A regional forest and river authority surveys storm damage, dykes and power-line corridors from the air. Its crews of two drive to a clearing, often with no strip to run along, and need pictures of long, narrow areas within the hour. A multicopter's range is too short for this, and a crewed aircraft costs too much. The authority therefore wants an electric fixed-wing drone that takes off and lands vertically. It will buy by open tender, over several years, for itself and its partner districts.

The crew must rig the aircraft beside the van without tools. Its drives must be cut without opening anything, and must also be enabled and cut from a distance. A fault in one drive must not take away the flight controls.

The aircraft must carry the authority's mapping camera, looking straight down: 0.6 kg, four M3 holes on 64 × 76 mm, a 50 mm lens barrel and a 12 V supply. Heavier sensors will follow.

| Item | Target or limit |
|---|---|
| Yearly volume | 150 aircraft |
| Span | 3.5 m nominal, the class that the crews' flight approvals cover |
| Take-off mass | 25 kg at most, with payload |
| Payload | 2 kg |
| Cruise with full payload | 60 min at least, besides take-off and landing |
| Manoeuvre | 3 g turn at 25 kg |
| Air temperature | −10 to +40 °C, dry weather |
| Landing ground | mown grass, slope up to 5° |
| Longest item when packed | 2 m |
| Price without camera | 20,000 euros at most |

## Design

**Hover for minutes, fly for an hour**

I size everything at 25 kg, or 245 N. A 610 mm propeller sweeps 0.29 m². Four of them need about 570 W each in theory, so about 950 W each from the battery at 60% overall, or 3.8 kW in all. Two 6-cell packs of 28 Ah in series hold 1,277 Wh, of which I use 85%, or 1,085 Wh. Hovering all the way would last 17 minutes, so the wing has to do the work.

A 3.5 m wing tapering from 335 to 212 mm chord has 0.96 m². At 22 m/s it needs a lift coefficient of 0.86. With an assumed lift-to-drag ratio of 12, drag is 20 N, which takes 750 W at 60% efficiency. After three minutes of hover and 30 W for electronics, 895 Wh gives about 69 minutes. One pack would give only about 35 minutes, even with the aircraft 3.1 kg lighter, so I accept 6.1 kg of battery.

Tilting the lift motors would save the fifth motor, but would put a pivot and an actuator in the path of the thrust. I keep four fixed lift motors and a pusher. The lift propellers stand on two booms, 505 mm from the centre, and park along them in cruise. The rear discs pass about 40 mm behind the wing. The booms run on to the fins and a high tailplane.

**What each axis must give**

Hover takes 61 N from each lift rotor, about 810 W at the shaft. At some 3,800 rpm that is 2.0 N m, against 2.2 rated. The margin rests on an assumed efficiency, so the motor's heat in hover at 40 °C must be measured. Full thrust is 125 N and needs about 4.2 N m in proportion, which is the motor's peak, so it is for seconds only. The drive is direct, with two 10 × 22 × 6 bearings and no gearing. The pusher needs about 640 W at 5,700 rpm in cruise: 1.1 N m against 2.4.

With a hinge-moment coefficient of 0.3 at 30 m/s, an aileron needs 0.30 N m, an elevator half 0.11 and a rudder 0.06. Their servos are rated at 1.0, 0.3 and 0.3 N m. Arms and horns are equally long, so nothing is lost in the linkage.

**Shells that the price allows**

Moulded carbon laminate would make the lightest airframe. At 150 aircraft a year it also means hand lay-up of every skin, and the price won't bear that. I form the skins, pod and hatch from ASA, 1 to 1.2 mm thick, and blow the booms. Thin ASA is too soft to carry the loads, so bought carbon tubes, rods and sheet carry them inside. Most ribs, the webs and the pod's frames are laser-cut plywood. Pieces with pockets, bosses and odd curves are sintered in PA12, which needs no tools. Motor plates and collars are 6061-T6 aluminium, cut or turned.

**Taking 3.5 metres apart**

A wing split at the centre would put its joint where bending is greatest. I split it at the booms instead: a centre wing of 934 mm, 76 mm of wing on each boom, and two outer wings. Two carbon joiners slide through the centre wing and the booms, and end inside the outer wings. In a 3 g turn one outer wing lifts 236 N, acting 0.65 m outside the inner joint. That is 152 N m on the main joiner, a 25 × 22 tube, which sees 250 MPa even without help from the rear one. At the wing's centre, 368 N acting 0.81 m out make 298 N m; joiner and sleeve share it at 280 MPa. Beyond the joiner's end, 3 × 3 carbon rods take over, 30 mm apart. At 81 N m they carry 2,700 N each, or 300 MPa.

Draw latches pull each wing joint shut, and connectors in its faces mate as it closes. The plug halves float, so the tubes locate the joint and the contacts carry no load. The tail slides into the booms and is held by two threaded rings, turned by hand. An O-ring in each keeps it from working loose.

**Booms that twist the wing**

Full thrust on one front motor acts 543 mm ahead of the main joiner: 68 N m. A carbon tube of 20 × 30 × 1.5 inside each boom takes this at 60 MPa. Two nylon saddles hand it to the joiners, which lie 102 mm apart, so the main one sees about 790 N. The thinner rear one sees 670 N, and 290 MPa at the joint. The centre wing resists the twist as a closed box, with two webs and carbon liners.

Each lift motor is clamped to that tube between two aluminium plates, through spacers, so no plastic can creep under its screws. The aluminium that lies on the carbon tubes is anodised.

**Thirty degrees of cold**

Built at 20 °C and flown at −10 °C, the boom's shell shrinks 1.6 mm at the front motor, measured from the wing (608 mm × 9·10⁻⁵ × 30). It is therefore fast to its tube only at the wing, and meets each motor plate through a 5 mm bead of elastic sealant. At its hinges, a nylon aileron moves up to 1.1 mm against the wing. One hinge beside the horn locates it, and the other three slide 1.5 mm each way.

**Power, and hands near propellers**

The packs ride strapped in a sled that is lowered through the hatch and pushed aft. A thumb screw locks it in one of eight holes, 14 mm apart, to balance different payloads.

A solid-state switch feeds all five drives, and a button on the pod's left side opens it. That button is abreast of the left front rotor, so the switch also needs the pilot's remote enable. With the link lost, though, a hand would have to reach under its blades, so a smaller button must replace it in the left wing tip, which is 28 mm thick and 0.9 m clear of them. A loose wing contact must neither trip it nor leave it dead unnoticed. Servos and autopilot draw their power ahead of the switch, and each controller gets its own fuse, not yet in the model.

Heavy leads run from a board under the centre wing out to the booms. A lift controller gets 4.5 mm silicone wire and two 40 A contacts per pole. Signal looms run farther forward in the wing, and go on to the tail. Two hoses join the pitot tube to its sensor.

**Building and reaching it**

Ribs, tubes and wires go into one skin of each panel before the other closes it. In a boom, the saddles hang in the shell while the tube slides through, and epoxy is then injected. The pod is closed round its frames, then the trays, pusher and centre wing go in. An opening of 130 × 100 mm in the right side, 118 × 88 mm clear inside its frame, reaches the wing's plugs, the autopilot and the fuse. Servos come out with their covers, and the pusher's bolts are driven from behind.

**Check**

- Volume: not shown. The forming tools and tool-free sintering suit series work, but the hours for 150 a year, three a week, have to be worked out.
- Span: met, 3,500 mm nominal.
- Mass and payload: not shown; 24.6 kg with full payload is only an estimate. I aim at 20.5 kg with the 0.6 kg camera, but the pieces as sized, with wires, glue and paint, come to about 23.2 kg. The plastic shells are the cause. That leaves 25 − 23.2 + 0.6 = 2.4 kg for payload within 25 kg. Packs of 32 Ah would weigh 0.9 kg more and leave only 1.5 kg, so I take 28 Ah. The spare 0.4 kg must cover the front legs and any error in the estimate, so the first aircraft must be weighed with those legs on.
- Cruise: to be tested; 69 minutes by estimate. An hour's cruise and the hover take 970 of the packs' 1,085 usable Wh, and cold packs can lose more than the rest, so the crew keeps them in the warm van until take-off. The test must include the front legs' drag.
- 3 g turn: to be tested by loading both wings; the joiner, sleeve and rods are worked out above. At 30 m/s it takes a lift coefficient of 1.4, near the stall, so its lowest speed has to be worked out.
- Temperature: to be tested; the movements have room.
- Slope: met standing still in calm air; in a side wind it is missed, and landing on it is to be tested. With the centre of gravity about 100 mm behind the leading edge and 300 mm up, the three legs tip at about 10°. One narrow belly leg saves drag, but leaves a parked aircraft weak in a side wind. Two front legs, one under each boom, must replace it, at some cost in mass and drag. Their feet must be broader: the belly leg's presses on the grass with 0.8 MPa, and would sink into soft turf. How their side loads pass the thin shell into the boom's tube has to be worked out. The pusher propeller clears level ground by 54 mm.
- Packed length: met, 1,716 mm for a boom with its propellers parked; the main joiner is 1,600 mm.
- Rigging without tools: met, as long as the centre wing travels bolted to the pod and the propellers stay on their motors; latches, rings, plugs and thumb screw work by hand. Whether two people are quick enough for pictures within the hour is to be timed.
- Cutting the drives: met by radio while the link holds; a lost link leaves the switch as it is. By hand it is missed until the button is at the wing tip. How its line is watched through two wing joints, and which contacts it takes there, has to be worked out.
- Controls after a drive fault: met for power, by the separate feed. In hover it is missed: losing a lift motor still loses the aircraft. It may therefore hover only above the middle of a cleared circle, with a radius of at least its height. Doubled lift drives would add 2.4 kg, which leaves no payload within 25 kg, so they are no way out: does the authority accept the loss?
- Camera: met for mounting and supply, with its hole pattern in the tray and 12 V. A 44 mm port in the belly would be narrower than the lens barrel, so it opens 70 mm, 10 mm beyond the barrel all round. A lens that ends 10 mm above the skin, as drawn, then sees about 44° to every side. The view is to be tested with the authority's own lens. The port cuts the seam tape in two, and a sintered ring behind its edge joins the pod's halves there.
- Price: not costed. Formed skins, bought carbon tubes, cut plywood and sintered parts serve it, but the sum must be done before release.

One more limit remains: five controllers could draw 420 A together, while the packs give 280 A and their plugs carry 250 A continuously. The autopilot must be set to hold the sum to 250 A, and to allow that for seconds only, because the 6 AWG leads would overheat.

The model that follows still has the old button and belly leg, and lacks the controllers' fuses. All three hold up its release, and so do the price sum and the authority's answer on a lost lift motor.

design.py (build123d, millimetres) builds the pieces and their assembly, and ends with product, the parts list, where each made piece names the folder of its shop programs. Its other words: bodies: what moves as one, the first standing still; joins: how the copies of a body hold; joints: a tree, each at 0 in the pose drawn; loops: pins that close a linkage; cables: drawn only; order: each copy with the way it comes from, and how far; show: about six seconds of the product at work; carries: the load of its use; yearly: how many are made in a year; spec: the ratings, loads, sizes and flows of such a product; drives: what moves each axis; tools: tool points with their payload; balances: it walks, flies, swims or balances. Part 1 of 5:

FILE: design.py
"""Electric lift-and-cruise VTOL drone of 3.5 m span. x runs along the span, y aft from the wing's leading edge, z up from the floor.
+x is the aircraft's left: handed pieces are drawn for that side and mirrored for the right."""

import math
from bisect import bisect
from collections import namedtuple
from functools import cache

from build123d import *


# Materials and walls
SHELL = "ASA"
SKIN = 1  # wing, tailplane and fins
POD_WALL, BOOM_WALL, TAIL_WALL = 1.2, 1.2, 1.2
RIM = 0.08  # each half shell stops half a bond line short of its parting; it lies in its forming tool while it is bonded
BOND = 0.18  # bond line under a skin
SEAM = 0.05  # half the gap at a joint that comes apart
PLY = 3  # ribs, webs, frames and trays
CLOTH, LINED = 0.3, 0.6  # carbon liners and seam tapes inside the shells, and the room that they take with their bond lines
NOSE_TAPE, KEEL_TAPE = 10, 52  # how far a tape reaches behind a leading edge, and the width of the one along the pod's seam
KEEL_CENTRE = (-520, 272)  # y and z about which that tape turns up round the nose

# Wing: a NACA 4412 core inside the skin
HALF_SPAN = 1750
WING_Z, INCIDENCE, DIHEDRAL = 373, 3, 0.7
ROOT_CHORD, TIP_CHORD, TIP_SWEEP = 335, 212, 55
WING_FOIL = (0.12, 0.04)  # thickness, camber
BOOM_X, STUB_HALF = 505, 38  # each boom carries a short length of wing
JOINT_IN, JOINT_OUT = BOOM_X - STUB_HALF, BOOM_X + STUB_HALF
AILERON_X, TIP_X, TIP_CORNER = 940, 1682, 1719
TIP_ROWS = [(1729, 16, 182, 0.1, 1), (1738, 35, 142, 0.085, 3), (1745, 58, 100, 0.07, 5), (1749, 80, 62, 0.05, 6), (HALF_SPAN, 94, 36, 0.036, 7)]  # station, set-back, chord, thickness, rise
FAIRING_Y, FAIRING_SEAM, FAIRING_HALF = -13, 10, 80  # the centre wing carries the pod's back from here aft; where its crease passes the first rib, and where the leading edge is clear of it
Spar = namedtuple("Spar", "y z d bore reach")
SPARS = [Spar(102, 12.5, 25, 22, 800), Spar(204, 10.5, 12, 10, 680)]  # main and rear joiner tubes
SLEEVE_WALL, SPIGOT = 1, 12  # how far a tip or corner enters the skins
SPAR_PLAY = 0.05  # of a ground joiner in its sleeves, bushes and sockets, which are bonded in with the joiners as their jig
WEB_Y, LAP_Z = SPARS[0].y + SPARS[0].d / 2 + SLEEVE_WALL + 1.5 * PLY + 0.2, 10  # ribs and webs are halved into each other
SHEAR_PLATE = (112, 22)
SPAR_CAP = 3  # square carbon rods along both edges of an outer wing's web
CENTRE_RIBS, OUTER_RIBS = (58, 200, 335), (675, 795, AILERON_X - 2, 1110, 1480)
END_RIB = 4  # the plates that close the centre wing
END_BLOCK = 20  # their thickness between the webs, where they carry the booms' pitching round the power sockets
BOX_WEB_Y, BOX_END = 218, 222  # the lined box that holds the booms against pitching ends at a second web
Stringer = namedtuple("Stringer", "y start end")  # webs of rigid foam that keep the unlined skins from buckling
STRINGER, CENTRE_STRINGERS = 6, [Stringer(y, -425, 425) for y in (262, 282)]
OUTER_STRINGERS = [Stringer(y, 590, end) for y, end in ((50, 936), (80, 1668), (154, 1180), (190, 1203), (224, 1108), (264, 936))] + [Stringer(y, 1285, 1668) for y in (154, 190)]
LOOM_Y, LOOM_Z, OUTER_LOOM_Y = 159, 10, 136  # the wires' way along the wing
SIGNAL_Y, SIGNAL_Z, SIGNAL_PORT = 44, 3, (34, 22)  # the signal loom's connector; y and diameter of its port over the pod
LATCH_SEATS = [(74, 14.5), (236, 7)]  # y and floor of the latch pockets
POCKET_WIDE, POCKET_LEVER, POCKET_CATCH, LATCH_FLOOR = 22, 43, 34, 7.4  # a pocket's width, its length on each side of the joint, and the nylon under it
LATCH_SCREWS, CATCH_SCREWS, LATCH_SHEET = (-26, -18.5), (14, 20.5), 0.8  # from the joint
LATCH_END, LEVER_END, LOOP_END = -32, -38.5, -27
LATCH_PIVOT, LOOP_PIVOT, LOOP_WIRE, HOOK_Y = (-5.5, 5), (-11.5, 3.8), 2, 8  # y and z: the loop pulls under the lever's pivot, and so keeps it shut
LOOP_HALF, TRUNNION = 7.5, 4  # the loop's threaded legs pass through the lever's trunnion, and each carries a spring and a lock nut
LATCH_SPRING = (1, 4.6, 10.2)  # wire, outside diameter and free length; five active coils, 38 N/mm, solid at 7
LATCH_SET = dict(joint=9, hatch=9.9)  # the length to which the nuts set those springs: a shut latch draws with 90 N on wings and tail, and with 23 N on the hatch
Sub = namedtuple("Sub", "flange holes shell rear contacts")  # D-subminiature connectors, IEC 60807-3, shell sizes C and E
POWER_SUB = Sub(69.3, 63.5, 55.3, 57.7, [(6.86 * (k - 3.5), 0, 3.6) for k in range(8)])
SERVO_SUB = Sub(30.8, 25, 16.9, 19.3, [(2.74 * (k - n / 2 + 0.5), y, 1) for n, y in ((5, 1.42), (4, -1.42)) for k in range(n)])
SUB_RECESS, SUB_BOSS = 4.15, 11.5
SUB_HIGH, SUB_REAR_HIGH, SUB_PLAY = 12.5, 10.7, 0.55  # flange and rear shell; the room round both, for a plug's float of 0.25 and the sintering's scatter
WING_BOLT, POST_Z = (75, 234), (-4, 24.5)
NOSE_BOLT, CHEEK = (28, 380), 5  # x and z; the nose block's cheeks
TIP_LIGHT = (1710, 190)

# Pod. Rows: y, half width, bottom, top, fullness above and below
POD = [(-563, 46, 207, 332, (2.2, 2.3)), (-528, 68, 191, 357, (2.3, 2.5)), (-478, 88, 181, 381, (2.5, 2.6)), (-408, 104, 173, 398, (2.6, 2.8)), (-318, 111, 169, 405, (2.7, 3)), (-208, 109, 168, 400, (2.8, 3.1)),
       (-78, 106, 168, 393, (2.8, 3.1)), (62, 104, 168, 388, (3, 3.1)), (202, 102, 168, 378, (3.4, 3.1)), (275, 100, 170, 370, (3.7, 3.1)), (370, 96, 176, 359, (4, 3.1))]
POD_ENDS = dict(start=(35, 0.1))
POD_END = 346
HATCH_Y, HATCH_Z, HATCH_TILT, HATCH_LONG, HATCH_RAKE = -512, 301, 3.5, 442, 31
HATCH_RADII, HATCH_GAP = (10, 28), 0.8  # front and rear corner
HATCH_LATCH_Y, PAD = -212, 6.3
COAMING, COAMING_WALL = 8, 4 * CLOTH  # the lip that laps each side of the hatch's seam
BUTTON, BUTTON_D, BUTTON_PANEL = (-368, 243), 22, 9  # y and z of the stop button on the left side; its thread, and what its nut clamps
BUTTON_LUGS, LUG_Z = (-5.5, 5.5), (-37, -30)  # its two solder lugs
SCOOP_Y, SCOOP_HALF, SCOOP_HOOD, SCOOP_HOLE = (222, 286), 32, (28, 13), (250, 40)  # the pusher controller's air comes in under the belly: the hood's radius and depth, the hole's y and diameter
SCOOP_DRAIN = (14, 0.4)  # a channel in its flange clears the pod's seam and lets rain out
SERVICE_Y, SERVICE_Z, SERVICE_R = (75, 205), (222, 322), 18  # the opening in the right side, through which a hand reaches the wing's plugs, the autopilot and the fuse
SERVICE_LAP, SERVICE_LEDGE, SERVICE_FRAME = 8, 6, 3  # its frame's width behind the shell and behind the cover, and its thickness
SERVICE_INSET, SERVICE_SEAT = 9, (-0.3, -2.5)  # the cover's screws from the edge, and the depth of their heads and inserts
FRAME_THICK = dict(nose=PLY, bay=PLY, wing=2 * PLY, rear=2 * PLY)
FRAME_Y = dict(nose=-470, bay=-340, wing=FAIRING_Y - PLY, rear=WING_BOLT[1] - 14)
TRANSOM_Z, TRANSOM_HIGH = 282, 40  # the bar across the rear frame that holds the pod's halves of the wing's plugs
FIREWALL, DECK_Z, DECK_HALF, TRAY_SPLIT, BEAM_X, BEAM_LAP = 6, 204, 77.5, 102, 40, 186
ARCH_Y, RAIL_Y, RAIL_WIDE, SHELF_Y = (-455, -325, -125), (-495, -78), 15, -385
BELLY_LEG, BELLY_Z = [(0, -36, 28, 0.36), (175, -72, 206, 0.135)], 168  # height, leading edge, chord, thickness
LEG_BLOCK, LEG_SLEEVE, LEG_INSERT = 56, (8, 5.3, 10), 12  # the length of a block, the sleeve in it, and the length of the leg's inserts
LEG_SCREWS = [FRAME_Y["wing"] + s * (PLY + 0.1 + LEG_BLOCK / 2) for s in (-1, 1)]
PITOT, PITOT_D = (74, 273), 12  # x and z, the mount
PITOT_TIP, PITOT_MOUNT = -760, -565
CAMERA_Y = (FRAME_Y["nose"] + FRAME_Y["bay"]) / 2
CAMERA_PORT, PORT_RING = 70, 90  # diameters of the camera's opening in the belly, and of the ring behind its edge
THRUST_Z = 321

# Booms, about their own axis
BOOM_Z = 315
BOOM = [(-492, 28, -35, 33, (2.5, 2.8)), (-440, 28, -35, 34, (2.8, 3)), (-350, 28, -35, 33, (3, 3)), (-120, 28, -35, 33, (3, 3)), (-60, 28, -35, 36, (3.4, 3)), (-20, 28, -35, 45, (4, 3)), (17, 28, -35, 59, (4.5, 3)),
        (70, 28, -35, 69, (4.5, 3)), (238, 28, -35, 57, (4.5, 3)), (317, 28, -34, 41, (4, 3)), (396, 28, -34, 33, (3, 3)), (600, 28, -34, 33, (3, 3)), (665, 28, -34, 34, (2.8, 3)), (712, 28, -33, 34, (2.4, 2.6)),
        (770, 27, -27, 27, (2, 2)), (860, 27, -27, 27, (2, 2))]
BOOM_ENDS = dict(start=(68, 0.85), mid=0)
ROTOR_Y, ROTOR_LEAN = (-441, 665), 9  # the lift axes lean outward
SEAT_Z, SEAT_LONG, SEAT_D, NOTCH_R = 19, 87, 84, 3
SEAT_CONE = (24, -14)  # radius and height at which the platform's underside has sunk into the boom
ESC_PORT, ESC_PORT_X, ESC_PORT_Z = (42, 96), 1.5, -37  # width, length
BOOM_SPAR, BOOM_SPAR_Y, BOOM_SPAR_Z = (20, 30, 1.5), (-487, 803), 2  # the carbon tube that carries the rotors and the tail: width, height, wall; its ends
# The plastic shell is fast to that tube only at the stub: over 30 K it moves 1.6 at the motors, in elastic seals, and 1.8 at the collar, whose bush slides on the tube
GROWTH = 3  # the room for that at the tube's end
SADDLE, SADDLE_RING, SADDLE_FOOT, SADDLE_HOLE = (32, 22), 2.4, -19, 40  # under each joiner a saddle links that tube to the joiner's bush
SADDLE_LEAD, SADDLE_PEG = (1.5, 2), (3, 23)  # the lead-in at each end of its window; diameter and reach of the pegs by which it hangs in the shell while the tube goes in
GLUE_PORT, GLUE_GROOVE = 3, (4, 0.8)  # the hole down a saddle, and the groove round its window, through which the epoxy is injected
PYLON_Y, PYLON_DROP, PYLON_RAMP = (19, 316), 11, 45  # the flat on which the wing stub is bonded, in the wing's frame
COLLAR_Y, NECK_D, COLLAR_D = 841, 54, 65
BOOM_END, TAIL_START = COLLAR_Y - 6, COLLAR_Y + 3
NECK_LONG = 62  # the length of the neck that the blow pin sizes for the collar
TAIL_TUBE, TAIL_TUBE_END = (44, 42), 1030  # the carbon tube from the collar to the leg
TAIL_RINGS, LEG_WEBS, LEG_FOOT = (976, 998), range(1020, 1131, 22), 4  # frames round that tube, and frames that run on down the leg
LEG_JOINT, LEG_SPIGOT = 281, 18  # height of the bonded joint between tail boom and leg, and how far the boom's spigot enters
TAIL_BOOM = [(820, 27, -27, 27, (2, 2)), (890, 27, -27, 27, (2, 2)), (980, 27, -27, 27, (2, 2)), (1070, 23, -23, 23, (2, 2)), (1150, 14, -15, 15, (2, 2)), (1198, 7, -9, 9, (2, 2))]
TAIL_ENDS = dict(end=(10, 0.8), mid=0, step=10)
TAIL_LEG = [(0, 1004, 42, 0.26), (268, 994, 170, 0.118), (281, 989, 181, 0.122), (293, 974, 202, 0.13), (312, 960, 224, 0.1)]

# Fins and tailplane
FIN_LEAN, FIN_SWEEP, FIN_LE, FIN_CHORD, FIN_TOP = 10.5, 27.5, 1000, 190, 218
FIN_FOIL, TAIL_FOIL = (0.095, 0), (0.1, 0)
FIN_FLARE = [(8, 62, 0.12), (24, 27, 0.115), (40, 8, 0.103), (62, 0, FIN_FOIL[0])]  # height, spread of the nose, thickness
RUDDER_FOOT, RUDDER_TOP, FIN_LATCH_Y = 42, 228, 1186
FIN_PINS, FIN_LOOM, FIN_STUB = (1140, 1222), (1075, 1161), 12
TAIL_Z, TAIL_LE, TAIL_CHORD, TAIL_HALF, CORNER_R, CORNER_END = 571, 1131, 170, 410, 26, 1280
TAIL_SPAR, TAIL_RIBS, TAIL_LOOM = (26, 10, 8), (0, 110, 310), 100  # spar: behind the nose, diameter, bore

# Control surfaces. A hinge frame has x along the hinge from the horn, y aft, and the servo's cover toward -z.
Flap = namedtuple("Flap", "chord nose shroud lever")  # hinge to trailing edge, nose radius, skin's edge ahead of the hinge, horn length
AILERON, TAIL_FLAP = Flap(50, 7.2, 4, 22), Flap(41, 5.1, 3.5, 20)
RUDDER_FLAP = TAIL_FLAP._replace(lever=27)
AILERON_HORN, AILERON_Z, ELEVATOR_HORN, RUDDER_HORN = 1262, 5.4, 196, 121
HINGE_WEB = 8.2  # the closing web's face ahead of the hinge
POINT_D, POINT_ARM, POINT_BLOCK = 4.5, 17, (14, 8.6)  # pinned hinge points, and the blocks behind a web that take them
FLAP_WALL, FLAP_END, FLAP_GAP, AILERON_GAP, POINT_SLOT = 0.8, 1.2, 1.5, 2, (5.2, 3.2)
# Over 30 K a nylon surface grows 0.27 in 100 more than its wing: the hinge beside the horn locates it, and the others slide on their pins
SLIDE, KNUCKLE, TONGUE, HINGE_PIN = 1.5, 2.6, 2, (2, 8)  # a sliding hinge's travel each way, its radius, the tongue's width and the pin
HORN_SCREW, BLADE = (6.5, 18), 2.5  # x and y; the thickness of horns and arms
ROD_RUN = 64  # from the servo's axis to the hinge
Servo = namedtuple("Servo", "long wide high ears axis z pitch rows hole screw pilot")  # case sizes; z: its middle in the hinge frame; the holes in its ears, their screws and pilot holes
STANDARD_SERVO = Servo(40.4, 20, 36.7, 54.5, 10.1, 1.1, 49.5, (-5, 5), 4.4, 3.5, 2.8)  # the standard hobby servo: four holes of 4.4 on 49.5 x 10
TAIL_SERVO = Servo(30, 14, 33, 42, 7.5, -0.7, 37.6, (0,), 2.3, 2.2, 1.7)
SERVOS = dict(aileron=STANDARD_SERVO, rudder=TAIL_SERVO._replace(z=-1.2), elevator=TAIL_SERVO)
CASE_X, COVER = -4, 1.5
EAR_X, EAR_POST = (CASE_X - 10, CASE_X - 7.5), 9  # a servo's ears, and the length of the posts that they are screwed to

# Drives
Motor = namedtuple("Motor", "d high shaft pcd leads hole")  # leads, hole: place and diameter of the phase leads' way
LIFT_MOTOR, PUSHER_MOTOR = Motor(82, 34, 7, 40, (22, 0), 15), Motor(81, 46, 27, 35, (0, 26), 18)
LIFT_PROP, PUSHER_PROP = (610, 183), (533, 254)  # diameter, pitch
HUB_D, HUB_HIGH, PROP_PCD = 36, 9, 23
MOUNT_D, MOUNT_HIGH, MOUNT_LUG = 92, 6, 7.5
MOUNT_BOLTS, NUT_PLATE = (42, 25), (13, 6)  # the lugs' holes, which a key reaches from behind, past the motor; width and thickness of the tapped plates inside the firewall
MOTOR_PLATE, CLAMP_PLATE, PLATE, SINK = 64, (37, 84), 2, 2  # a lift motor is clamped to the boom's tube between two plates
SEAT_HOLE, SINK_PLAY = 74, (0.6, 2.2)  # the shell keeps clear of the motor's plate, and of the sides and ends of the controller's
SPACER, SPACER_SPIGOT = (8, 4.3), (5.6, 1.5)  # the spacers between the plates, and the spigots by which they are bonded into the upper one
POST_Y, POST_LONG, POST_HOLE = 37, 20, (3.4, 6.9)  # the posts between clamp plate and controller, and their screws' countersunk holes
LIFT_ESC, PUSHER_ESC, PUSHER_FINS = (30, 64, 16), (48, 84, 13), (40, 70, 18)

# Power
BATTERY, BATTERY_Y = (75, 220, 110), -102
STRAP, STRAP_Y = (25, 1.2), (-75, 75)  # the webbing's width and thickness; the straps from the cradle's middle
CRADLE_FLOOR, RUNNER, DIVIDER, CRADLE_WALL = 1.5, (8, 1.5), (2, 30), (3, 16)  # the packs' cradle: its floor, and width and height of its runners, its divider and its ends
CRADLE_PAD, PAD_SQUEEZE = (66, 13, 6), 1.5  # foam on those ends takes packs 218 to 222 long
PACK_X, PACK_Z = (BATTERY[0] + DIVIDER[0]) / 2, RUNNER[1] + CRADLE_FLOOR
FOOT, FOOT_NECK, FOOT_HEAD, KEYHOLE = (56, 105), 8, (16, 2), (24, 36, 12)  # x and y of the two headed feet that run in the tray's slots; width and length of the holes that they drop into, and of the funnels behind these
LOCK_Y, LOCK_BOSS, TRIM_STRIP = -132.5, (16, 10), (14, 6)  # the thumb screw ahead of the packs, its boss, and width and thickness of the tapped strip under the tray
TRIM, LOADING = range(-14, 85, 14), -105  # that strip's holes: 56 aft balances a full payload; where the cradle is lowered through the hatch
BOARD, BOARD_HOLES, BOARD_Y, BOARD_Z = (110, 80, 2), (49, 34), 85, -21
BOARD_PADS = dict(battery=(-15, -24, 30), pusher=(8, 32, -16), front=(38, -3, -14), rear=(38, 17, -14))  # x, y, pitch of each pair of wires
Coupler = namedtuple("Coupler", "wide high deep nose pin contacts")  # a shrouded plug and its socket; the socket is always the live half
MAIN_PLUG, PUSHER_PLUG = Coupler(36, 18, 24, 12, 8, [(-9, 0), (9, 0)]), Coupler(24, 12, 18, 10, 6, [(-5.5, 0), (5.5, 0)])
LOOM_PLUG = Coupler(34, 10, 14, 7, 1, [(3 * (k - 4.5), y) for k in range(10) for y in (-1.5, 1.5)])
SHROUD, CONTACT_SUNK, PLUG_PROUD = 1.2, 2, 5  # a shroud's wall, how far pins and sleeves lie behind the mouth, and how far a fixed half stands out of its frame
MAIN_PLUG_X, MAIN_PLUG_Z = 27, 346
WING_PLUGS = dict(Pusher=(PUSHER_PLUG, 28), Main=(MAIN_PLUG, -15), Loom=(LOOM_PLUG, -58))  # x on the transom
MONITOR, MONITOR_X = (28, 20, 10), 62
AVIONICS = dict(autopilot=(0, 150), radio=(-45, 135), receiver=(-58, 262), regulator=(-55, 312), meter=(52, 150), switch=(52, 280), fuse=(-66, 185), controller=(0, 288))  # x, y on the tray
POWER_SWITCH = (36, 68, 30)
LEAD_PORT_Y = 207  # where the leads for the nose go under the deck

WING = Pos(0, 0, WING_Z) * Rot(-INCIDENCE, 0, 0)
OUTER = WING * Pos(JOINT_OUT, 0, 0) * Rot(0, -DIHEDRAL, 0) * Pos(-JOINT_OUT, 0, 0)
BOOM_AXIS = Pos(BOOM_X, 0, BOOM_Z)
ROTORS = BOOM_AXIS * Rot(0, ROTOR_LEAN, 0)
FIN = BOOM_AXIS * Rot(0, -FIN_LEAN, 0)
TAIL = Pos(0, 0, TAIL_Z)
HATCH = Pos(0, HATCH_Y, HATCH_Z) * Rot(HATCH_TILT, 0, 0)
BIG = 2000


# ---------------------------------------------------------------- plain helpers

def slab(x=(-BIG, BIG), y=(-BIG, BIG), z=(-BIG, BIG)):
    """A box between pairs of limits."""
    return Solid.make_box(abs(x[1] - x[0]), abs(y[1] - y[0]), abs(z[1] - z[0]), Plane((min(x), min(y), min(z))))


def about(middle, half):
    return middle - half, middle + half


def rod(d, start, way, long):
    return Solid.make_cylinder(d / 2, long, Plane(start, z_dir=way))


def across(x, y=0.0, z=0.0):
    """The plane of a rib at x, with its origin at y."""
    return Plane((x, y, z), x_dir=(0, 1, 0), z_dir=(1, 0, 0))


def level(y, z):
    """The plane of a fin's or leg's section at height z, with its origin at y."""
    return Plane((0, y, z), x_dir=(0, 1, 0), z_dir=(0, 0, -1))


def facing(y):
    """The plane of a frame at y; it looks forward."""
    return Plane.XZ.offset(-y)


def spot(place, x=0.0, y=0.0, z=0.0):
    return (place * Pos(x, y, z)).position


def twin(place, symmetric="x"):
    """The mirrored place on the right side, for a piece that is symmetric across its own x, y or z (or that is mirrored in x)."""
    plane = Plane(place)
    flip = lambda v, sign=1: Vector(-v.X, v.Y, v.Z) * sign
    return Location(Plane(flip(plane.origin), x_dir=flip(plane.x_dir, -1 if symmetric == "x" else 1), z_dir=flip(plane.z_dir, -1 if symmetric == "z" else 1)))


def both(*places, symmetric="x"):
    """The places and their twins, those on the left first."""
    return sorted([*places, *(twin(p, symmetric) for p in places)], key=lambda p: p.position.X < 0)


def mirrored(part):
    return part.mirror(Plane.YZ)


def flat(sketch, thick):
    """A piece cut from sheet, centred on its own XY plane."""
    with BuildPart() as plate:
        extrude(Pos(0, 0, -thick / 2) * sketch, thick, dir=(0, 0, 1))
    return plate.part


def turned(*profile):
    """A piece turned about z from (radius, z) corners."""
    with BuildPart() as piece:
        with BuildSketch(Plane.XZ):
            Polygon(*profile, align=None)
        revolve()
    return piece.part


def bore(place, d, deep, above=0.0):
    """A hole that goes down a place's z."""
    return place * rod(d, (0, 0, above), (0, 0, -1), deep + above)


# ---------------------------------------------------------------- pod and booms: lofts through rounded outlines

def hoop(y, half, z0, z1, fullness, mid, seam=180):
    """The outline across a pod or boom at y, starting at the angle seam. Fullness 2 is an ellipse, 4 a rounded square."""
    def point(degrees):
        c, s = (round(f(math.radians(degrees)), 9) for f in (math.cos, math.sin))
        power, high = (fullness[0], z1 - mid) if s > 0 else (fullness[1], mid - z0)
        reach = (abs(c) ** power + abs(s) ** power) ** (-1 / power)
        return Vector(half * c * reach, y, mid + high * s * reach)

    points = [point(seam + 360 * k / 28) for k in range(29)]
    way = (point(seam + 0.5) - point(seam - 0.5)) * (360 / 28)
    return Wire([Edge.make_spline(points, [way, way], parameters=list(range(29)), scale=False)])


def snout(row, depth, blunt):
    """Rows that close an end over depth beyond the given row: a parabola (blunt 0) to an ellipse (1)."""
    y, half, z0, z1, fullness, mid = row
    out = []
    for d in (0.008, 0.03, 0.07, 0.13, 0.22, 0.35, 0.52, 0.74):
        k = math.sqrt(d * (1 + blunt * (1 - d)))
        out.append((y - depth * (1 - d), half * k, mid + (z0 - mid) * k, mid + (z1 - mid) * k, tuple(2 + (n - 2) * d for n in fullness), mid))
    return out


def even(rows, step):
    """Rows at even steps, on curves that pass through the given ones and never overshoot them."""
    table = [(*r[:4], *r[4], r[5]) for r in rows]
    runs = [math.hypot(b[0] - a[0], 1.6 * max(abs(v - u) for u, v in zip(a[1:4], b[1:4]))) for a, b in zip(table, table[1:])]
    rates = [[(v - u) / h for u, v in zip(a, b)] for a, b, h in zip(table, table[1:], runs)]
    slopes = [rates[0], *([2 * p * q / (p + q) if p * q > 0 else 0 for p, q in zip(a, b)] for a, b in zip(rates, rates[1:])), rates[-1]]
    out, count = [], round(sum(runs) / step)
    for i in range(count + 1):
        s, k = i * sum(runs) / count, 0
        while k < len(runs) - 1 and s > runs[k]:
            s, k = s - runs[k], k + 1
        t, h = s / runs[k], runs[k]
        r = [(1 + 2 * t) * (1 - t) ** 2 * a + t * (1 - t) ** 2 * h * p + t * t * (3 - 2 * t) * b + t * t * (t - 1) * h * q for a, b, p, q in zip(table[k], table[k + 1], slopes[k], slopes[k + 1])]
        out.append((*r[:4], (r[4], r[5]), r[6]))
    return out


def stations(rows, wall, start=None, end=None, mid=None, step=20):
    """The rows of a body, or of the room inside its wall. mid is the height of the widest line."""
    rows = [(*r, (r[2] + r[3]) / 2 if mid is None else mid) for r in rows]
    rows = even([*(snout(rows[0], *start) if start else []), *rows, *(snout(rows[-1], -end[0], end[1])[::-1] if end else [])], step)
    out = []
    for k, r in enumerate(rows):
        a, b = rows[max(k - 1, 0)], rows[min(k + 1, len(rows) - 1)]
        slopes = [way * (b[i] - a[i]) / (b[0] - a[0]) for i, way in ((1, 1), (2, -1), (3, 1))]
        mean = (2 * slopes[0] + slopes[1] + slopes[2]) / 4
        shift = wall * mean / math.hypot(1, mean)
        side, under, over = (wall * math.hypot(1, s) - shift * s for s in slopes)
        size = (2 * r[1] + r[3] - r[2]) / 4
        fullness = tuple(1 / (1 - math.log2((size * 2 ** (1 - 1 / n) - math.sqrt(2) * wall) / (size - wall))) for n in r[4])  # keeps the wall even round the shoulders
        out.append((r[0] + shift, r[1] - side, r[2] + under, r[3] - over, fullness, r[5]))
    return out


def body(rows, wall, seam=180, **ends):
    return Solid.make_loft([hoop(*r, seam) for r in stations(rows, wall, **ends)])


@cache
def pod(wall=0.0):
    return body(POD, wall, **POD_ENDS)


@cache
def boom(wall=0.0):
    return body(BOOM, wall, 90, **BOOM_ENDS)


@cache
def tail_boom(wall=0.0):
    return body(TAIL_BOOM, wall, **TAIL_ENDS)


@cache
def pod_rows(wall):
    return stations(POD, wall, step=2, **POD_ENDS)


def pod_row(y, wall):
    rows = pod_rows(wall)
    k = min(max(bisect([r[0] for r in rows], y), 1), len(rows) - 1)
    a, b = rows[k - 1], rows[k]
    mix = lambda u, v: u + (v - u) * (y - a[0]) / (b[0] - a[0])
    return (y, *map(mix, a[1:4], b[1:4]), tuple(map(mix, a[4], b[4])), mix(a[5], b[5]))


def pod_half(y, z, wall=0.0):
    """Half the pod's width at y and z."""
    _, half, z0, z1, fullness, mid = pod_row(y, wall)
    rise, power = ((z - mid) / (z1 - mid), fullness[0]) if z > mid else ((mid - z) / (mid - z0), fullness[1])
    return max(half, 0) * max(1 - abs(rise) ** power, 0) ** (1 / power)


def belly_height(x, y, wall=0.0):
    _, half, z0, _, fullness, mid = pod_row(y, wall)
    return mid - (mid - z0) * (1 - (x / half) ** fullness[1]) ** (1 / fullness[1])


def pod_side(y, z):
    """A place on the pod's left side, square to it, y up."""
    point = lambda dy, dz: Vector(pod_half(y + dy, z + dz), y + dy, z + dz)
    aft, up = point(5, 0) - point(-5, 0), point(0, 5) - point(0, -5)
    return Location(Plane(point(0, 0), x_dir=aft, z_dir=aft.cross(up)))


def pod_section(y, thick, wall=POD_WALL + BOND, inset=0.0):
    """The largest flat face that a plate at y has room for, drawn on the XY plane."""
    a, b = (pod_row(at, wall) for at in about(y, thick / 2))
    return Face(Rot(-90, 0, 0) * hoop(0, min(a[1], b[1]) - inset, max(a[2], b[2]) + inset, min(a[3], b[3]) - inset, tuple(map(min, a[4], b[4])), (a[5] + b[5]) / 2))


def pod_room(ys, wall=POD_WALL + BOND):
    """A short length of the room inside the pod."""
    return Solid.make_loft([hoop(*pod_row(y, wall)) for y in ys], ruled=True)


# ---------------------------------------------------------------- wing, fins and legs: lofts through aerofoils

def foil_point(t, chord, foil, grow):
    """A point of a NACA section, grown outward; t runs from -1 (trailing edge, below) through 0 (nose) to 1."""
    def core(t):
        s = t * t
        half = 5 * foil[0] * (0.2969 * abs(t) - 0.126 * s - 0.3516 * s ** 2 + 0.2843 * s ** 3 - 0.1036 * s ** 4)
        line = foil[1] * (1 - ((s - 0.4) / (0.4 if s < 0.4 else 0.6)) ** 2)
        return Vector(s * chord, (line + math.copysign(half, t)) * chord)
    along = (core(min(t + 1e-4, 1)) - core(max(t - 1e-4, -1))).normalized()
    p = core(t) + Vector(-along.Y, along.X) * grow
    return p.X + max(grow, 0) * t ** 16, p.Y


def foil_height(y, side, chord, foil, grow=0.0):
    """Height of the upper (1) or lower (-1) face at y behind the nose."""
    low, high = 0, 1
    for _ in range(24):
        t = (low + high) / 2
        low, high = (t, high) if foil_point(side * t, chord, foil, grow)[0] < y else (low, t)
    return foil_point(side * t, chord, foil, grow)[1]


def foil_wire(plane, chord, foil, grow, side=0, beyond=0.0, last=0.97):
    """A section on a plane, its nose at the origin. With side: that half only, carried on by beyond past the chord line.
    What lies inside a skin ends bluntly at last."""
    last = 1 if grow > 0 else 0.998 if side else last

    def face(side):
        points = [plane.from_local_coords((*foil_point(side * last * k / 14, chord, foil, grow), 0)) for k in range(15)]
        ways = [plane.y_dir * (points[1] - points[0]).dot(plane.y_dir), (points[-1] * 3 - points[-2] * 4 + points[-3]) / 2]
        return Edge.make_spline(points, ways, parameters=list(range(15)), scale=False)

    if not side:
        over, under = face(1), face(-1)
        return Wire([over, Edge.make_line(over @ 1, under @ 1), under])
    curve = face(side)
    front, back = (p - plane.y_dir * ((p - plane.origin).dot(plane.y_dir) + side * beyond) for p in (curve @ 0, curve @ 1))
    corners = [curve @ 1, back, front, curve @ 0]
    return Wire([curve, *(Edge.make_line(a, b) for a, b in zip(corners, corners[1:]))])


def cloth_wire(plane, chord, foil, ys):
    """The section of a cloth inside a skin, between two distances behind the nose; those on the lower face are negative."""
    a, b = (math.copysign(math.sqrt(abs(y) / chord), y) for y in ys)
    outer, inner = (Edge.make_spline([plane.from_local_coords((*foil_point(a + (b - a) * k / 12, chord, foil, -deep), 0)) for k in range(13)], parameters=list(range(13))) for deep in (BOND, BOND + CLOTH))
    return Wire([outer, Edge.make_line(outer @ 1, inner @ 1), inner, Edge.make_line(inner @ 0, outer @ 0)])


def chord(x):
    return ROOT_CHORD + (TIP_CHORD - ROOT_CHORD) * abs(x) / HALF_SPAN


def nose(x):
    return SKIN + TIP_SWEEP * abs(x) / HALF_SPAN


def wing_height(x, y, side, grow=0.0):
    return foil_height(y - nose(x), side, chord(x), WING_FOIL, grow)


def wing_wire(x, grow=SKIN, side=0, beyond=0.0):
    return foil_wire(across(x, nose(x)), chord(x), WING_FOIL, grow, side, beyond)


def wing(xs, grow=SKIN, side=0, beyond=0.0):
    """The wing between stations; grow 0 is the room inside the skin."""
    return Solid.make_loft([wing_wire(x, grow, side, beyond) for x in xs], ruled=True)


def tailplane(xs, grow=SKIN, side=0, beyond=0.0):
    return Solid.extrude(Face(foil_wire(across(xs[0], TAIL_LE), TAIL_CHORD, TAIL_FOIL, grow, side, beyond)), (xs[1] - xs[0], 0, 0))


def fin_nose(h):
    return FIN_LE + h * math.tan(math.radians(FIN_SWEEP))


def fin(grow, foot, top):
    """A fin up to the height top; foot lists its lowest rows."""
    return Solid.make_loft([foil_wire(level(fin_nose(h) - spread, h), FIN_CHORD + spread, (t, 0), grow) for h, spread, t in [*foot, (top, 0, FIN_FOIL[0])]], ruled=True)


def corner(grow, foot=0.0, short=0.0):
    """The bend from the fin's top into the tailplane, in the fin's frame."""
    turn = math.radians(90 - FIN_LEAN)
    apex, tangent = (TAIL_Z - BOOM_Z) / math.sin(turn), CORNER_R * math.tan(turn / 2)
    run = spot(FIN, z=apex).X - tangent - TAIL_HALF - short

    def section(k, on=0.0):
        a, mix = k * turn, lambda u, v: u + (v - u) * k
        at = (CORNER_R * (math.cos(a) - 1) - on * math.sin(a), mix(fin_nose(apex - tangent), TAIL_LE), apex - tangent + CORNER_R * math.sin(a) + on * math.cos(a))
        return foil_wire(Plane(at, x_dir=(0, 1, 0), z_dir=(math.sin(a), 0, -math.cos(a))), mix(FIN_CHORD, TAIL_CHORD), (mix(FIN_FOIL[0], TAIL_FOIL[0]), 0), grow)

    start = FIN_TOP + foot
    return Solid.make_loft([foil_wire(level(fin_nose(start), start), FIN_CHORD, FIN_FOIL, grow), *(section(k / 8) for k in range(9)), section(1, run)], ruled=True)


def leg(rows, grow=SKIN, floor=0.0, solid=lambda c: 0.0):
    """A fin-shaped leg; the room inside starts above its floor, and leaves the trailing edge solid."""
    return Solid.make_loft([foil_wire(level(y, z or floor * (grow < SKIN)), c, (t, 0), grow, last=math.sqrt(1 - solid(c) / c)) for z, y, c, t in rows], ruled=True)


# ---------------------------------------------------------------- hinge frames

def aileron_hinge(x):
    return Vector(x, nose(x) + chord(x) + SKIN - AILERON.chord, AILERON_Z)


AILERON_SWEEP = math.degrees(math.atan((aileron_hinge(0).Y - aileron_hinge(HALF_SPAN).Y) / HALF_SPAN))
AILERON_DROOP = math.degrees(math.atan(AILERON_Z / AILERON.chord))
AILERON_IN_WING = Pos(aileron_hinge(AILERON_HORN)) * Rot(0, 0, -AILERON_SWEEP)
ELEVATOR_IN_TAIL = Pos(ELEVATOR_HORN, TAIL_LE + TAIL_CHORD + SKIN - TAIL_FLAP.chord, 0)
RUDDER_IN_FIN = Pos(0, fin_nose(RUDDER_HORN) + FIN_CHORD + SKIN - TAIL_FLAP.chord / math.cos(math.radians(FIN_SWEEP)), RUDDER_HORN) * Rot(-FIN_SWEEP, 0, 0) * Rot(0, -90, 0)  # in the right fin


def post_ends(servo, more=0.0):
    """How far the posts under a servo's ears reach, about its output axis."""
    return about(servo.axis - servo.long / 2, servo.pitch / 2 + servo.screw + 0.4 + more)


def cover_limits(servo):
    """A servo cover's x and y in the hinge frame, and the height of its inner face."""
    return (-servo.high - 12, 14), tuple(y - ROD_RUN for y in post_ends(servo, 2.6)), servo.z - servo.wide / 2


def cover_outline(servo, play=0.0):
    x, y, _ = cover_limits(servo)
    with BuildSketch() as outline:
        with Locations((sum(x) / 2, sum(y) / 2)):
            RectangleRounded(x[1] - x[0] + 2 * play, y[1] - y[0] + 2 * play, 3.2 + play)
    return outline.sketch


def prism(sketch, z, place=Location()):
    """A sketch on XY drawn between two heights, then placed."""
    return place * Solid.extrude(Pos(0, 0, z[0]) * sketch.face(), (0, 0, z[1] - z[0]))


def pocket_outline(x, y, lever):
    """A latch's pocket across the joint at x; lever is the way along x on which the lever lies."""
    with BuildSketch() as outline:
        with Locations((x + lever * (POCKET_LEVER - POCKET_CATCH) / 2, y)):
            SlotOverall(POCKET_LEVER + POCKET_CATCH, POCKET_WIDE)
    return outline.sketch


# ---------------------------------------------------------------- moulded shells

def hatch_outline(grow):
    """The hatch from the side, in its own frame, drawn on the XY plane."""
    high, rake = 135, math.radians(HATCH_RAKE)
    front = -grow * (1 / math.cos(rake) - math.tan(rake))
    with BuildSketch() as outline:
        Polygon((front, -grow), (HATCH_LONG + grow, -grow), (HATCH_LONG + grow, high), (front - (high + grow) * math.tan(rake), high), align=None)
        for k, radius in enumerate(HATCH_RADII):
            fillet(outline.vertices().filter_by(lambda v: v.Y < 0.5 - grow and abs(v.X - (HATCH_LONG + grow if k else front)) < 0.01), radius + grow)
    return outline.sketch


def saddle_outline():
    """What the centre wing takes from the pod, from the side, in the wing's frame, drawn on the XY plane."""
    x, play = 70, 1.4
    under = [foil_point(-k / 12, chord(x), WING_FOIL, SKIN + 0.6) for k in range(1, 13)]
    under = [(nose(x) + y, z) for y, z in under]
    with BuildSketch() as outline:
        with BuildLine():
            FilletPolyline((FAIRING_Y - play, 50), (FAIRING_Y - play, -play), (nose(x) - 2, -play), radius=4.2)
            Line((nose(x) - 2, -play), under[0])
            Spline(*under)
            Polyline(under[-1], (POD_END + 15, -play / 2), (POD_END + 15, 50), (FAIRING_Y - play, 50))
        make_face()
    return outline.sketch


def sideways(sketch, place):
    """An outline drawn right through the pod."""
    return prism(sketch, (-150, 150), place * Location(across(0)))


POD_HOLES = [*((14, (0, y, BELLY_Z - 8), (0, 0, 1), 18) for y in LEG_SCREWS), (CAMERA_PORT, (0, CAMERA_Y, BELLY_Z - 8), (0, 0, 1), 35), (SCOOP_HOLE[1], (0, SCOOP_HOLE[0], BELLY_Z - 8), (0, 0, 1), 35)]  # the leg's bosses, the camera's port, the scoop's
STOP_BUTTON = pod_side(*BUTTON)
BUTTON_HOLE = (BUTTON_D + 0.5, tuple(spot(STOP_BUTTON, z=2)), tuple(-Plane(STOP_BUTTON).z_dir), 14)


def pitot_hole():
    """The opening in which the pitot's mount lies, from the side, drawn on the XY plane."""
    ends = [min(range(-590, -450), key=lambda y: abs(pod_half(y, PITOT[1], wall) - PITOT[0] - way * PITOT_D / 2)) + way for wall, way in ((0, -1), (POD_WALL, 1))]
    with BuildSketch() as outline:
        with Locations((sum(ends) / 2, PITOT[1])):
            Ellipse((ends[1] - ends[0]) / 2, PITOT_D / 2 + 0.3)
    return outline.sketch


@cache
def pod_shell():
    with BuildPart() as shell:
        add(pod() & slab(x=(RIM, BIG), y=(-BIG, POD_END)))
        add(pod(POD_WALL), mode=Mode.SUBTRACT)
        add(sideways(hatch_outline(HATCH_GAP / 2), HATCH), mode=Mode.SUBTRACT)
        add(sideways(saddle_outline(), WING), mode=Mode.SUBTRACT)
        add([rod(*hole) for hole in POD_HOLES], mode=Mode.SUBTRACT)
    return shell.part


def make_left_pod_half():
    with BuildPart() as half:
        add(pod_shell())
        add([sideways(pitot_hole(), Location()), rod(*BUTTON_HOLE)], mode=Mode.SUBTRACT)
    return half.part


def service_outline(grow=0.0, radius=None):
    """The service opening from the side, drawn on the XY plane."""
    (front, rear), (low, high) = SERVICE_Y, SERVICE_Z
    with BuildSketch() as outline:
        with Locations(((front + rear) / 2, (low + high) / 2)):
            RectangleRounded(rear - front + 2 * grow, high - low + 2 * grow, radius or SERVICE_R + grow)
    return outline.sketch


SERVICE_SCREWS = [twin(pod_side(y + u * SERVICE_INSET, z + v * SERVICE_INSET)) for y, u in zip(SERVICE_Y, (1, -1)) for z, v in zip(SERVICE_Z, (1, -1))]


def make_right_pod_half():
    with BuildPart() as half:
        add(mirrored(pod_shell()))
        add(sideways(service_outline(), Location()), mode=Mode.SUBTRACT)
    return half.part


def make_service_cover():
    """Lies flush in the pod's side; its four pads are screwed against the inserts in the frame."""
    head, seat = SERVICE_SEAT
    with BuildPart() as cover:
        add(pod() & prism(service_outline(-HATCH_GAP / 2), (-150, 0), Location(across(0))))
        add(pod(POD_WALL), mode=Mode.SUBTRACT)
        add([place * rod(8, (0, 0, seat), (0, 0, 1), 2 * head - seat) for place in SERVICE_SCREWS])
        add([cut for place in SERVICE_SCREWS for cut in (bore(place, 3.4, 4), bore(place, 6.4, -head, 1))], mode=Mode.SUBTRACT)
    return cover.part


def make_service_frame():
    """Bonded behind the service opening, whose edge it stiffens."""
    seat, wall = SERVICE_SEAT[1], POD_WALL + BOND
    with BuildPart() as frame:
        add(pod(wall) & prism(service_outline(SERVICE_LAP), (-150, 0), Location(across(0))))
        add(pod(wall + SERVICE_FRAME), mode=Mode.SUBTRACT)
        add(sideways(service_outline(-SERVICE_LEDGE, 27), Location()), mode=Mode.SUBTRACT)
        add([bore(place * Pos(0, 0, seat), 11, 6.5) for place in SERVICE_SCREWS])
        add([cut for place in SERVICE_SCREWS for cut in (bore(place, 9, -seat), bore(place, 4, 10))], mode=Mode.SUBTRACT)
    return frame.part


def make_keel_tape(side):
    """Laps the seam between the pod's halves, from the hatch to the camera's port (-1) or from there to the firewall (1); it rounds the tight nose on a bed of thickened epoxy."""
    inside, (y, z), end = pod(POD_WALL), KEEL_CENTRE, POD_END - FIREWALL - 0.2
    rays = [(y, Vector(0, -math.cos(math.radians(a)), math.sin(math.radians(a)))) for a in range(64, -90, -7)] + [(y + (end - y) * (k / 36) ** 1.3, Vector(0, 0, -1)) for k in range(37)]

    def section(x):
        hits = [max(inside.find_intersection_points(Axis((x, at, z), way)), key=lambda hit: hit[0].dot(way)) for at, way in rays]
        outer, inner = (Edge.make_spline([point - way * (deep + 1.4 * way.Y ** 4) / normal.dot(way) for (point, normal), (_, way) in zip(hits, rays)], parameters=list(range(len(rays)))) for deep in (BOND, BOND + CLOTH))
        return Wire([outer, Edge.make_line(outer @ 1, inner @ 1), inner, Edge.make_line(inner @ 0, outer @ 0)])

    with BuildPart() as tape:
        add(Solid.make_loft([section(KEEL_TAPE * (k / 6 - 0.5)) for k in range(7)]) & slab(y=(CAMERA_Y + side * (PORT_RING / 2 + 0.3), side * BIG)))
        add([rod(*hole) for hole in POD_HOLES], mode=Mode.SUBTRACT)
    return tape.part


def make_port_ring():
    """Bonded inside the belly round the camera's port, where it joins the pod's halves in place of the tape."""
    wall = POD_WALL + BOND
    with BuildPart() as ring:
        add(pod(wall) & rod(PORT_RING, (0, CAMERA_Y, BELLY_Z - 8), (0, 0, 1), 35))
        add(pod(wall + SERVICE_FRAME), mode=Mode.SUBTRACT)
        add(rod(CAMERA_PORT, (0, CAMERA_Y, BELLY_Z - 8), (0, 0, 1), 35), mode=Mode.SUBTRACT)
    return ring.part


def make_coaming_tape():
    """The lip behind the hatch's seam, laid against the waxed hatch: it stands on the rails, and laps the pod's edge at each end."""
    with BuildPart() as lip:
        add(pod(POD_WALL + BOND) & sideways(hatch_outline(COAMING), HATCH))
        add(pod(POD_WALL + BOND + COAMING_WALL), mode=Mode.SUBTRACT)
        add(sideways(hatch_outline(-COAMING), HATCH), mode=Mode.SUBTRACT)
        add(HATCH * slab(y=(on_hatch(RAIL_Y[0]) - 0.3, on_hatch(RAIL_Y[1]) + 0.3), z=(-30, 0.1 - HATCH_GAP / 2)), mode=Mode.SUBTRACT)
    return lip.part


def make_hatch():
    with BuildPart() as hatch:
        add(HATCH.inverse() * pod() & sideways(hatch_outline(-HATCH_GAP / 2), Location()))
        add(HATCH.inverse() * pod(SKIN), mode=Mode.SUBTRACT)
    return hatch.part


def skin_side(side):
    return slab(z=(side * RIM, side * BIG))


def centre_span(more=0.0):
    return -JOINT_IN + SEAM - more, 0, JOINT_IN - SEAM + more


def outer_span(more=0.0):
    return JOINT_OUT + SEAM - more, TIP_X + more


def fairing(wall, more=0.0, below=0.0):
    """The pod's back, which the centre wing carries, in the wing's frame."""
    return WING.inverse() * pod(wall) & slab(y=(FAIRING_Y - more, POD_END + more), z=(-below, BIG))


def make_centre_top_skin():
    with BuildPart() as skin:
        add(wing(centre_span(), SKIN, 1, 1).fuse(fairing(0, 0, 2)) & skin_side(1))
        add(wing(centre_span(1), 0, 1, 2), mode=Mode.SUBTRACT)
        add(fairing(SKIN, 1, 2), mode=Mode.SUBTRACT)
        add([prism(pocket_outline(s * JOINT_IN, y, -s), (floor, 40)) for y, floor in LATCH_SEATS for s in (1, -1)], mode=Mode.SUBTRACT)
        add([rod(12, (s * WING_BOLT[0], WING_BOLT[1], 5), (0, 0, 1), 40) for s in (1, -1)], mode=Mode.SUBTRACT)
    return skin.part


def loom_port():
    with BuildSketch() as port:
        with Locations((0, LOOM_Y)):
            RectangleRounded(70, 56, 10)
    return port.sketch


def make_centre_bottom_skin():
    with BuildPart() as skin:
        add(wing(centre_span(), SKIN, -1, 1) & skin_side(-1))
        add(wing(centre_span(1), 0, -1, 2), mode=Mode.SUBTRACT)
        add([prism(loom_port(), (-20, 0)), rod(SIGNAL_PORT[1], (0, SIGNAL_PORT[0], 0), (0, 0, -1), 20)], mode=Mode.SUBTRACT)
        add([rod(12, (s * WING_BOLT[0], WING_BOLT[1], -20), (0, 0, 1), 20) for s in (1, -1)], mode=Mode.SUBTRACT)
    return skin.part


def aileron_gap():
    """What the aileron takes from the outer wing's skins."""
    edge = lambda x: (x, aileron_hinge(x).Y - AILERON.shroud)
    with BuildSketch() as gap:
        Polygon(edge(AILERON_X), edge(TIP_X + 10), (TIP_X + 10, 315), (AILERON_X, 315), align=None)
        fillet(gap.vertices().group_by(Axis.X)[0].sort_by(Axis.Y)[0], 1.6)
    return gap.sketch


@cache
def outer_skin(side):
    with BuildPart() as skin:
        add(wing(outer_span(), SKIN, side, 1) & skin_side(side))
        add(wing(outer_span(1), 0, side, 2), mode=Mode.SUBTRACT)
        add(prism(aileron_gap(), (-40, 40)), mode=Mode.SUBTRACT)
        if side > 0:
            add([prism(pocket_outline(JOINT_OUT, y, 1), (floor, 40)) for y, floor in LATCH_SEATS], mode=Mode.SUBTRACT)
        else:
            add(prism(cover_outline(SERVOS["aileron"], 0.3), (-30, 0), AILERON_IN_WING), mode=Mode.SUBTRACT)
    return skin.part


def make_left_top_skin():
    return outer_skin(1)


def make_right_top_skin():
    return mirrored(outer_skin(1))


def make_left_bottom_skin():
    return outer_skin(-1)


def make_right_bottom_skin():
    return mirrored(outer_skin(-1))

def elevator_cover_holes():
    left = ELEVATOR_IN_TAIL * cover_outline(SERVOS["elevator"], 0.3)
    return [left, Rot(0, 180, 0) * left]


def tail_skin(side):
    with BuildPart() as skin:
        add(tailplane(about(0, TAIL_HALF), SKIN, side, 1) & skin_side(side) & slab(y=(0, ELEVATOR_IN_TAIL.position.Y - TAIL_FLAP.shroud)))
        add(tailplane(about(0, TAIL_HALF + 1), 0, side, 2), mode=Mode.SUBTRACT)
        if side < 0:
            add([prism(hole, (-20, 0)) for hole in elevator_cover_holes()], mode=Mode.SUBTRACT)
    return skin.part


def make_tail_top_skin():
    return tail_skin(1)


def make_tail_bottom_skin():
    return tail_skin(-1)


def notch(ys, z, ramp, grow=0.0):
    """A flat across a boom, between shoulders that lean back by ramp."""
    lean, high = math.radians(ramp), 40
    foot, run = grow * (1 / math.cos(lean) - math.tan(lean)), (high + grow) * math.tan(lean)
    with BuildSketch() as outline:
        Polygon((ys[0] - foot, z - grow), (ys[1] + foot, z - grow), (ys[1] + foot + run, z + high), (ys[0] - foot - run, z + high), align=None)
        fillet(outline.vertices().group_by(Axis.Y)[0], NOTCH_R + grow)
    return prism(outline.sketch, (-BOOM_X - 100, BOOM_X + 100), Location(across(0)))


def port_outline(z, wall):
    """The mouth of a controller's port at height z; its sides and ends flare upward."""
    wide, long = (size + 2 * ((z - ESC_PORT_Z) * math.tan(math.radians(flare)) + (BOOM_WALL - wall) / math.cos(math.radians(flare))) for size, flare in zip(ESC_PORT, (10, 33)))
    with BuildSketch() as outline:
        SlotOverall(long, wide, rotation=90)
    return Pos(ESC_PORT_X, 0, z) * outline.sketch


def boom_form(wall, below=0.0):
    """The boom with its motor seats, controller ports and pylon flat, in the rotors' frame; with a wall, the room inside."""
    with BuildPart() as form:
        add(Rot(0, -ROTOR_LEAN, 0) * boom(wall))
        for y in ROTOR_Y:
            edge, (core, foot) = SEAT_D / 2 - wall, SEAT_CONE
            with BuildSketch(facing(y)):
                Polygon((0, foot), (core - wall, foot), (edge, SEAT_Z - 3 + wall / 4), (edge - 1.2 * wall, SEAT_Z + 1), (0, SEAT_Z + 1), align=None)
            revolve(axis=Axis((0, y, 0), (0, 0, 1)))
            loft([Pos(0, y, 0) * port_outline(z, wall) for z in (ESC_PORT_Z - below, ESC_PORT_Z + 17)], ruled=True)
            add(notch(about(y, SEAT_LONG / 2), SEAT_Z, 14, wall), mode=Mode.SUBTRACT)
        add(ROTORS.inverse() * WING * notch(PYLON_Y, -PYLON_DROP, PYLON_RAMP, wall), mode=Mode.SUBTRACT)
    return form.part


def bolt_square(pcd):
    return [(sx * pcd / math.sqrt(8), sy * pcd / math.sqrt(8)) for sx, sy in ((1, 1), (-1, 1), (-1, -1), (1, -1))]


def boom_holes():
    """Diameter, start, way and depth of the holes for the loom and the saddles."""
    pylon = [(d, Plane(ROTORS.inverse() * WING * Pos(BOOM_X, y, 2 - PYLON_DROP))) for d, y in ((24, LOOM_Y), *((SADDLE_HOLE, spar.y + (spar.z + PYLON_DROP) * math.tan(math.radians(INCIDENCE))) for spar in SPARS))]
    return [(d, tuple(plane.origin), tuple(-plane.z_dir), 18) for d, plane in pylon]


@cache
def make_left_boom():
    with BuildPart() as shell:
        add(boom_form(0) & slab(y=(-BIG, BOOM_END)))
        add(boom_form(BOOM_WALL, 1), mode=Mode.SUBTRACT)
        add([*(rod(*hole) for hole in boom_holes()), *(bore(Pos(0, y, SEAT_Z), SEAT_HOLE, 3, 1) for y in ROTOR_Y)], mode=Mode.SUBTRACT)
    return shell.part


def make_right_boom():
    return mirrored(make_left_boom())


def boom_spar_room(grow=0.0):
    """The outside of a boom's tube, in the rotors' frame."""
    return slab(about(0, BOOM_SPAR[0] / 2 + grow), (BOOM_SPAR_Y[0] - abs(grow), BOOM_SPAR_Y[1] + abs(grow)), about(BOOM_SPAR_Z, BOOM_SPAR[1] / 2 + grow))


def make_boom_spar():
    with BuildPart() as tube:
        add(boom_spar_room())
        fillet(tube.edges().filter_by(Axis.Y), BOOM_SPAR[2])
        chamfer(tube.faces().filter_by(Axis.Y).edges(), 0.4)
        add(boom_spar_room(-BOOM_SPAR[2]), mode=Mode.SUBTRACT)
    return tube.part


def fin_stub(grow):
    return Solid.make_cone(FIN_STUB / 2 + 4 + 1.1 * grow, FIN_STUB / 2 - 2 + 1.1 * grow, 14, Plane((0, FIN_LOOM[0], NECK_D / 2 - 9)))


def tail_leg(wall):
    """A tail leg with its root, or the room inside a wall."""
    rows = [*TAIL_LEG[:2], *((z, y + 0.6 * wall, c - 0.6 * wall, t) for z, y, c, t in TAIL_LEG[2:])]  # the wall keeps its thickness round the slanted root
    return Pos(0, 0, -BOOM_Z) * leg(rows, SKIN - wall, LEG_FOOT, lambda c: 0.1 * c + 3 * (wall - TAIL_WALL))


def tail_form(wall):
    """The tail boom with its leg, and the stub on which the fin stands and through which its wires rise."""
    return tail_boom(wall).fuse(tail_leg(wall), fin_stub(-wall))


def tail_frames():
    """The frames that ring the carbon tube and run down the leg."""
    with BuildPart() as frames:
        add([slab(about(0, 40), about(y, 0.5), (-NECK_D / 2 if y in TAIL_RINGS else -BOOM_Z, 40)) for y in (*TAIL_RINGS, *LEG_WEBS)])
        add([rod(TAIL_TUBE[0] + 0.3, (0, TAIL_START, 0), (0, 1, 0), TAIL_TUBE_END - TAIL_START), rod(24, (0, TAIL_TUBE_END, 0), (0, 1, 0), 120)], mode=Mode.SUBTRACT)
    return frames.part


def make_tail_boom():
    """Sintered with the root of its leg, and the spigot that is bonded into that leg."""
    joint = LEG_JOINT - BOOM_Z
    with BuildPart() as spigot:
        add([tail_leg(TAIL_WALL + 0.15) & slab(z=(joint - LEG_SPIGOT, joint + SEAM)), tail_leg(TAIL_WALL / 2) & slab(z=(joint + SEAM, joint + 3))])
        add(tail_leg(2 * TAIL_WALL).cut(tail_frames()), mode=Mode.SUBTRACT)
    with BuildPart() as shell:
        add(tail_form(0) & slab(y=(TAIL_START, BIG), z=(joint + SEAM, NECK_D / 2 + 0.2)))
        add(tail_form(TAIL_WALL).cut(tail_frames()), mode=Mode.SUBTRACT)
        add(spigot.part)
    return shell.part


def make_tail_leg():
    """A hollow fin with webs down to its solid foot; the powder leaves by its open top."""
    joint = LEG_JOINT - BOOM_Z
    with BuildPart() as fin_leg:
        add(tail_leg(0) & slab(z=(-BIG, joint - SEAM)))
        add(tail_leg(TAIL_WALL).cut(tail_frames() & slab(z=(-BIG, joint - LEG_SPIGOT - 0.2))), mode=Mode.SUBTRACT)
    return fin_leg.part


# ---------------------------------------------------------------- latches and connectors across the joints

def latch_cuts(place, catch=POCKET_CATCH):
    """A latch's pocket and pilot holes. The place lies on the joint, y toward the catch and z out of the floor."""
    with BuildSketch() as outline:
        with Locations((0, (catch - POCKET_LEVER) / 2)):
            SlotOverall(POCKET_LEVER + catch, POCKET_WIDE, rotation=90)
    return [prism(outline.sketch, (0, 30), place), *latch_pilots(place)]


def latch_pilots(place, deep=6.3):
    return [bore(place * Pos(0, y, 0), 1.7, deep, 1) for y in (*LATCH_SCREWS, *CATCH_SCREWS)]


def latch_block(place, catch=POCKET_CATCH):
    return place * slab(about(0, POCKET_WIDE / 2 + 1.5), (-POCKET_LEVER - 1.5, catch + 1.5), (-LATCH_FLOOR, 30))


def make_latch_base():
    """The base of an over-centre draw latch, with the rivet. Its tail is a spring catch that hooks over the shut lever."""
    t, (y, z) = LATCH_SHEET, LATCH_PIVOT
    with BuildPart() as base:
        with BuildSketch(across(0)):
            with Locations(LATCH_PIVOT):
                Circle(2.6)
            Polygon((y - 2.6, 0), (y + 2.6, 0), (y + 2.6, z), (y - 2.6, z), align=None)
        extrude(amount=3.7, both=True)
        add(slab(about(0, 3.7 - t), z=(t, 10)), mode=Mode.SUBTRACT)
        add([slab(about(0, 3.7), (LATCH_END, y), (0, t)), rod(2, (-5.2, y, z), (1, 0, 0), 10.4)])
        with BuildSketch(across(0, LATCH_END)):
            Polygon((0, 0), (0.6, 0), (0.6, 8.7), (1.8, 8.7), (0.6, 9.9), (0, 9.9), align=None)
        extrude(amount=2, both=True)
        add([bore(Pos(0, at, t), 2.4, t) for at in LATCH_SCREWS], mode=Mode.SUBTRACT)
    return base.part


def make_latch_lever():
    """A channel, with holes through which the base's screws are driven."""
    t, (y, z), (pull, low), r = LATCH_SHEET, LATCH_PIVOT, LOOP_PIVOT, TRUNNION / 2
    with BuildPart() as lever:
        with BuildSketch(across(0)):
            with Locations(LATCH_PIVOT):
                Circle(3.6)
            Polygon((y, z + 3.6), (LEVER_END, z + 3.6), (LEVER_END, z + 2.2), (pull - r - 1, 0.5), (pull + r, 0.5), (y, z - 3.6), align=None)
        extrude(amount=3.9 + t, both=True)
        add([slab(about(0, 3.9), z=(0, z + 3.6 - t)), slab(about(0, 2.2), (LATCH_END - 1.6, LATCH_END + 0.7))], mode=Mode.SUBTRACT)
        # The trunnion, which turns in the lever, is drawn as part of it
        add([rod(TRUNNION, (-LOOP_HALF, pull, low), (1, 0, 0), 2 * LOOP_HALF), *(slab(about(x, 2.5), about(pull, r), about(low, 2.4)) for x in about(0, LOOP_HALF))])
        add([rod(2.1, (-6, y, z), (1, 0, 0), 12), *(rod(LOOP_WIRE + 0.1, (x, pull - r, low), (0, 1, 0), TRUNNION) for x in about(0, LOOP_HALF))], mode=Mode.SUBTRACT)
        add([bore(Pos(0, at, 10), 5.4, 3) for at in LATCH_SCREWS], mode=Mode.SUBTRACT)
    return lever.part


def make_latch_loop():
    """A U-bolt, threaded M2 at both ends."""
    z, end = LOOP_PIVOT[1], HOOK_Y + LOOP_WIRE / 2
    with BuildPart() as loop:
        with BuildLine(Plane.XY.offset(z)):
            FilletPolyline((LOOP_HALF, LOOP_END), (LOOP_HALF, end), (-LOOP_HALF, end), (-LOOP_HALF, LOOP_END), radius=2.5)
        with BuildSketch(facing(LOOP_END)):
            with Locations((LOOP_HALF, z)):
                Circle(LOOP_WIRE / 2)
        sweep()
    return loop.part


def make_latch_spring(fitted):
    wire, outside, _ = LATCH_SPRING
    return make_ring(outside - 2 * wire, outside, (0, fitted))


def spring_seats(latches, back=0.0):
    """Places on the legs of the latches' loops, behind the trunnion, with z along the leg."""
    return [latch * Location(facing(LOOP_PIVOT[0] - TRUNNION / 2 - back)) * Pos(x, LOOP_PIVOT[1], 0) for latch in latches for x in about(0, LOOP_HALF)]


def make_catch():
    """A hook on a plate; its two screws take the pull in shear, in round holes."""
    y, t = HOOK_Y, LATCH_SHEET
    with BuildPart() as catch:
        with BuildSketch(across(0)):
            Polygon((y - 2, 0), (24, 0), (24, t), (y, t), (y, 5), (y + 1.5, 5), (y + 1.5, 6), (y - 1, 6.5), (y - 2, 5.5), align=None)
        extrude(amount=4.4, both=True)
        add([bore(Pos(0, at, t), 2.3, t) for at in CATCH_SCREWS], mode=Mode.SUBTRACT)
    return catch.part


def d_outline(long, high):
    with BuildSketch() as outline:
        Trapezoid(long, high, 80, rotation=180)
        fillet(outline.vertices(), 2.2)
    return outline.sketch
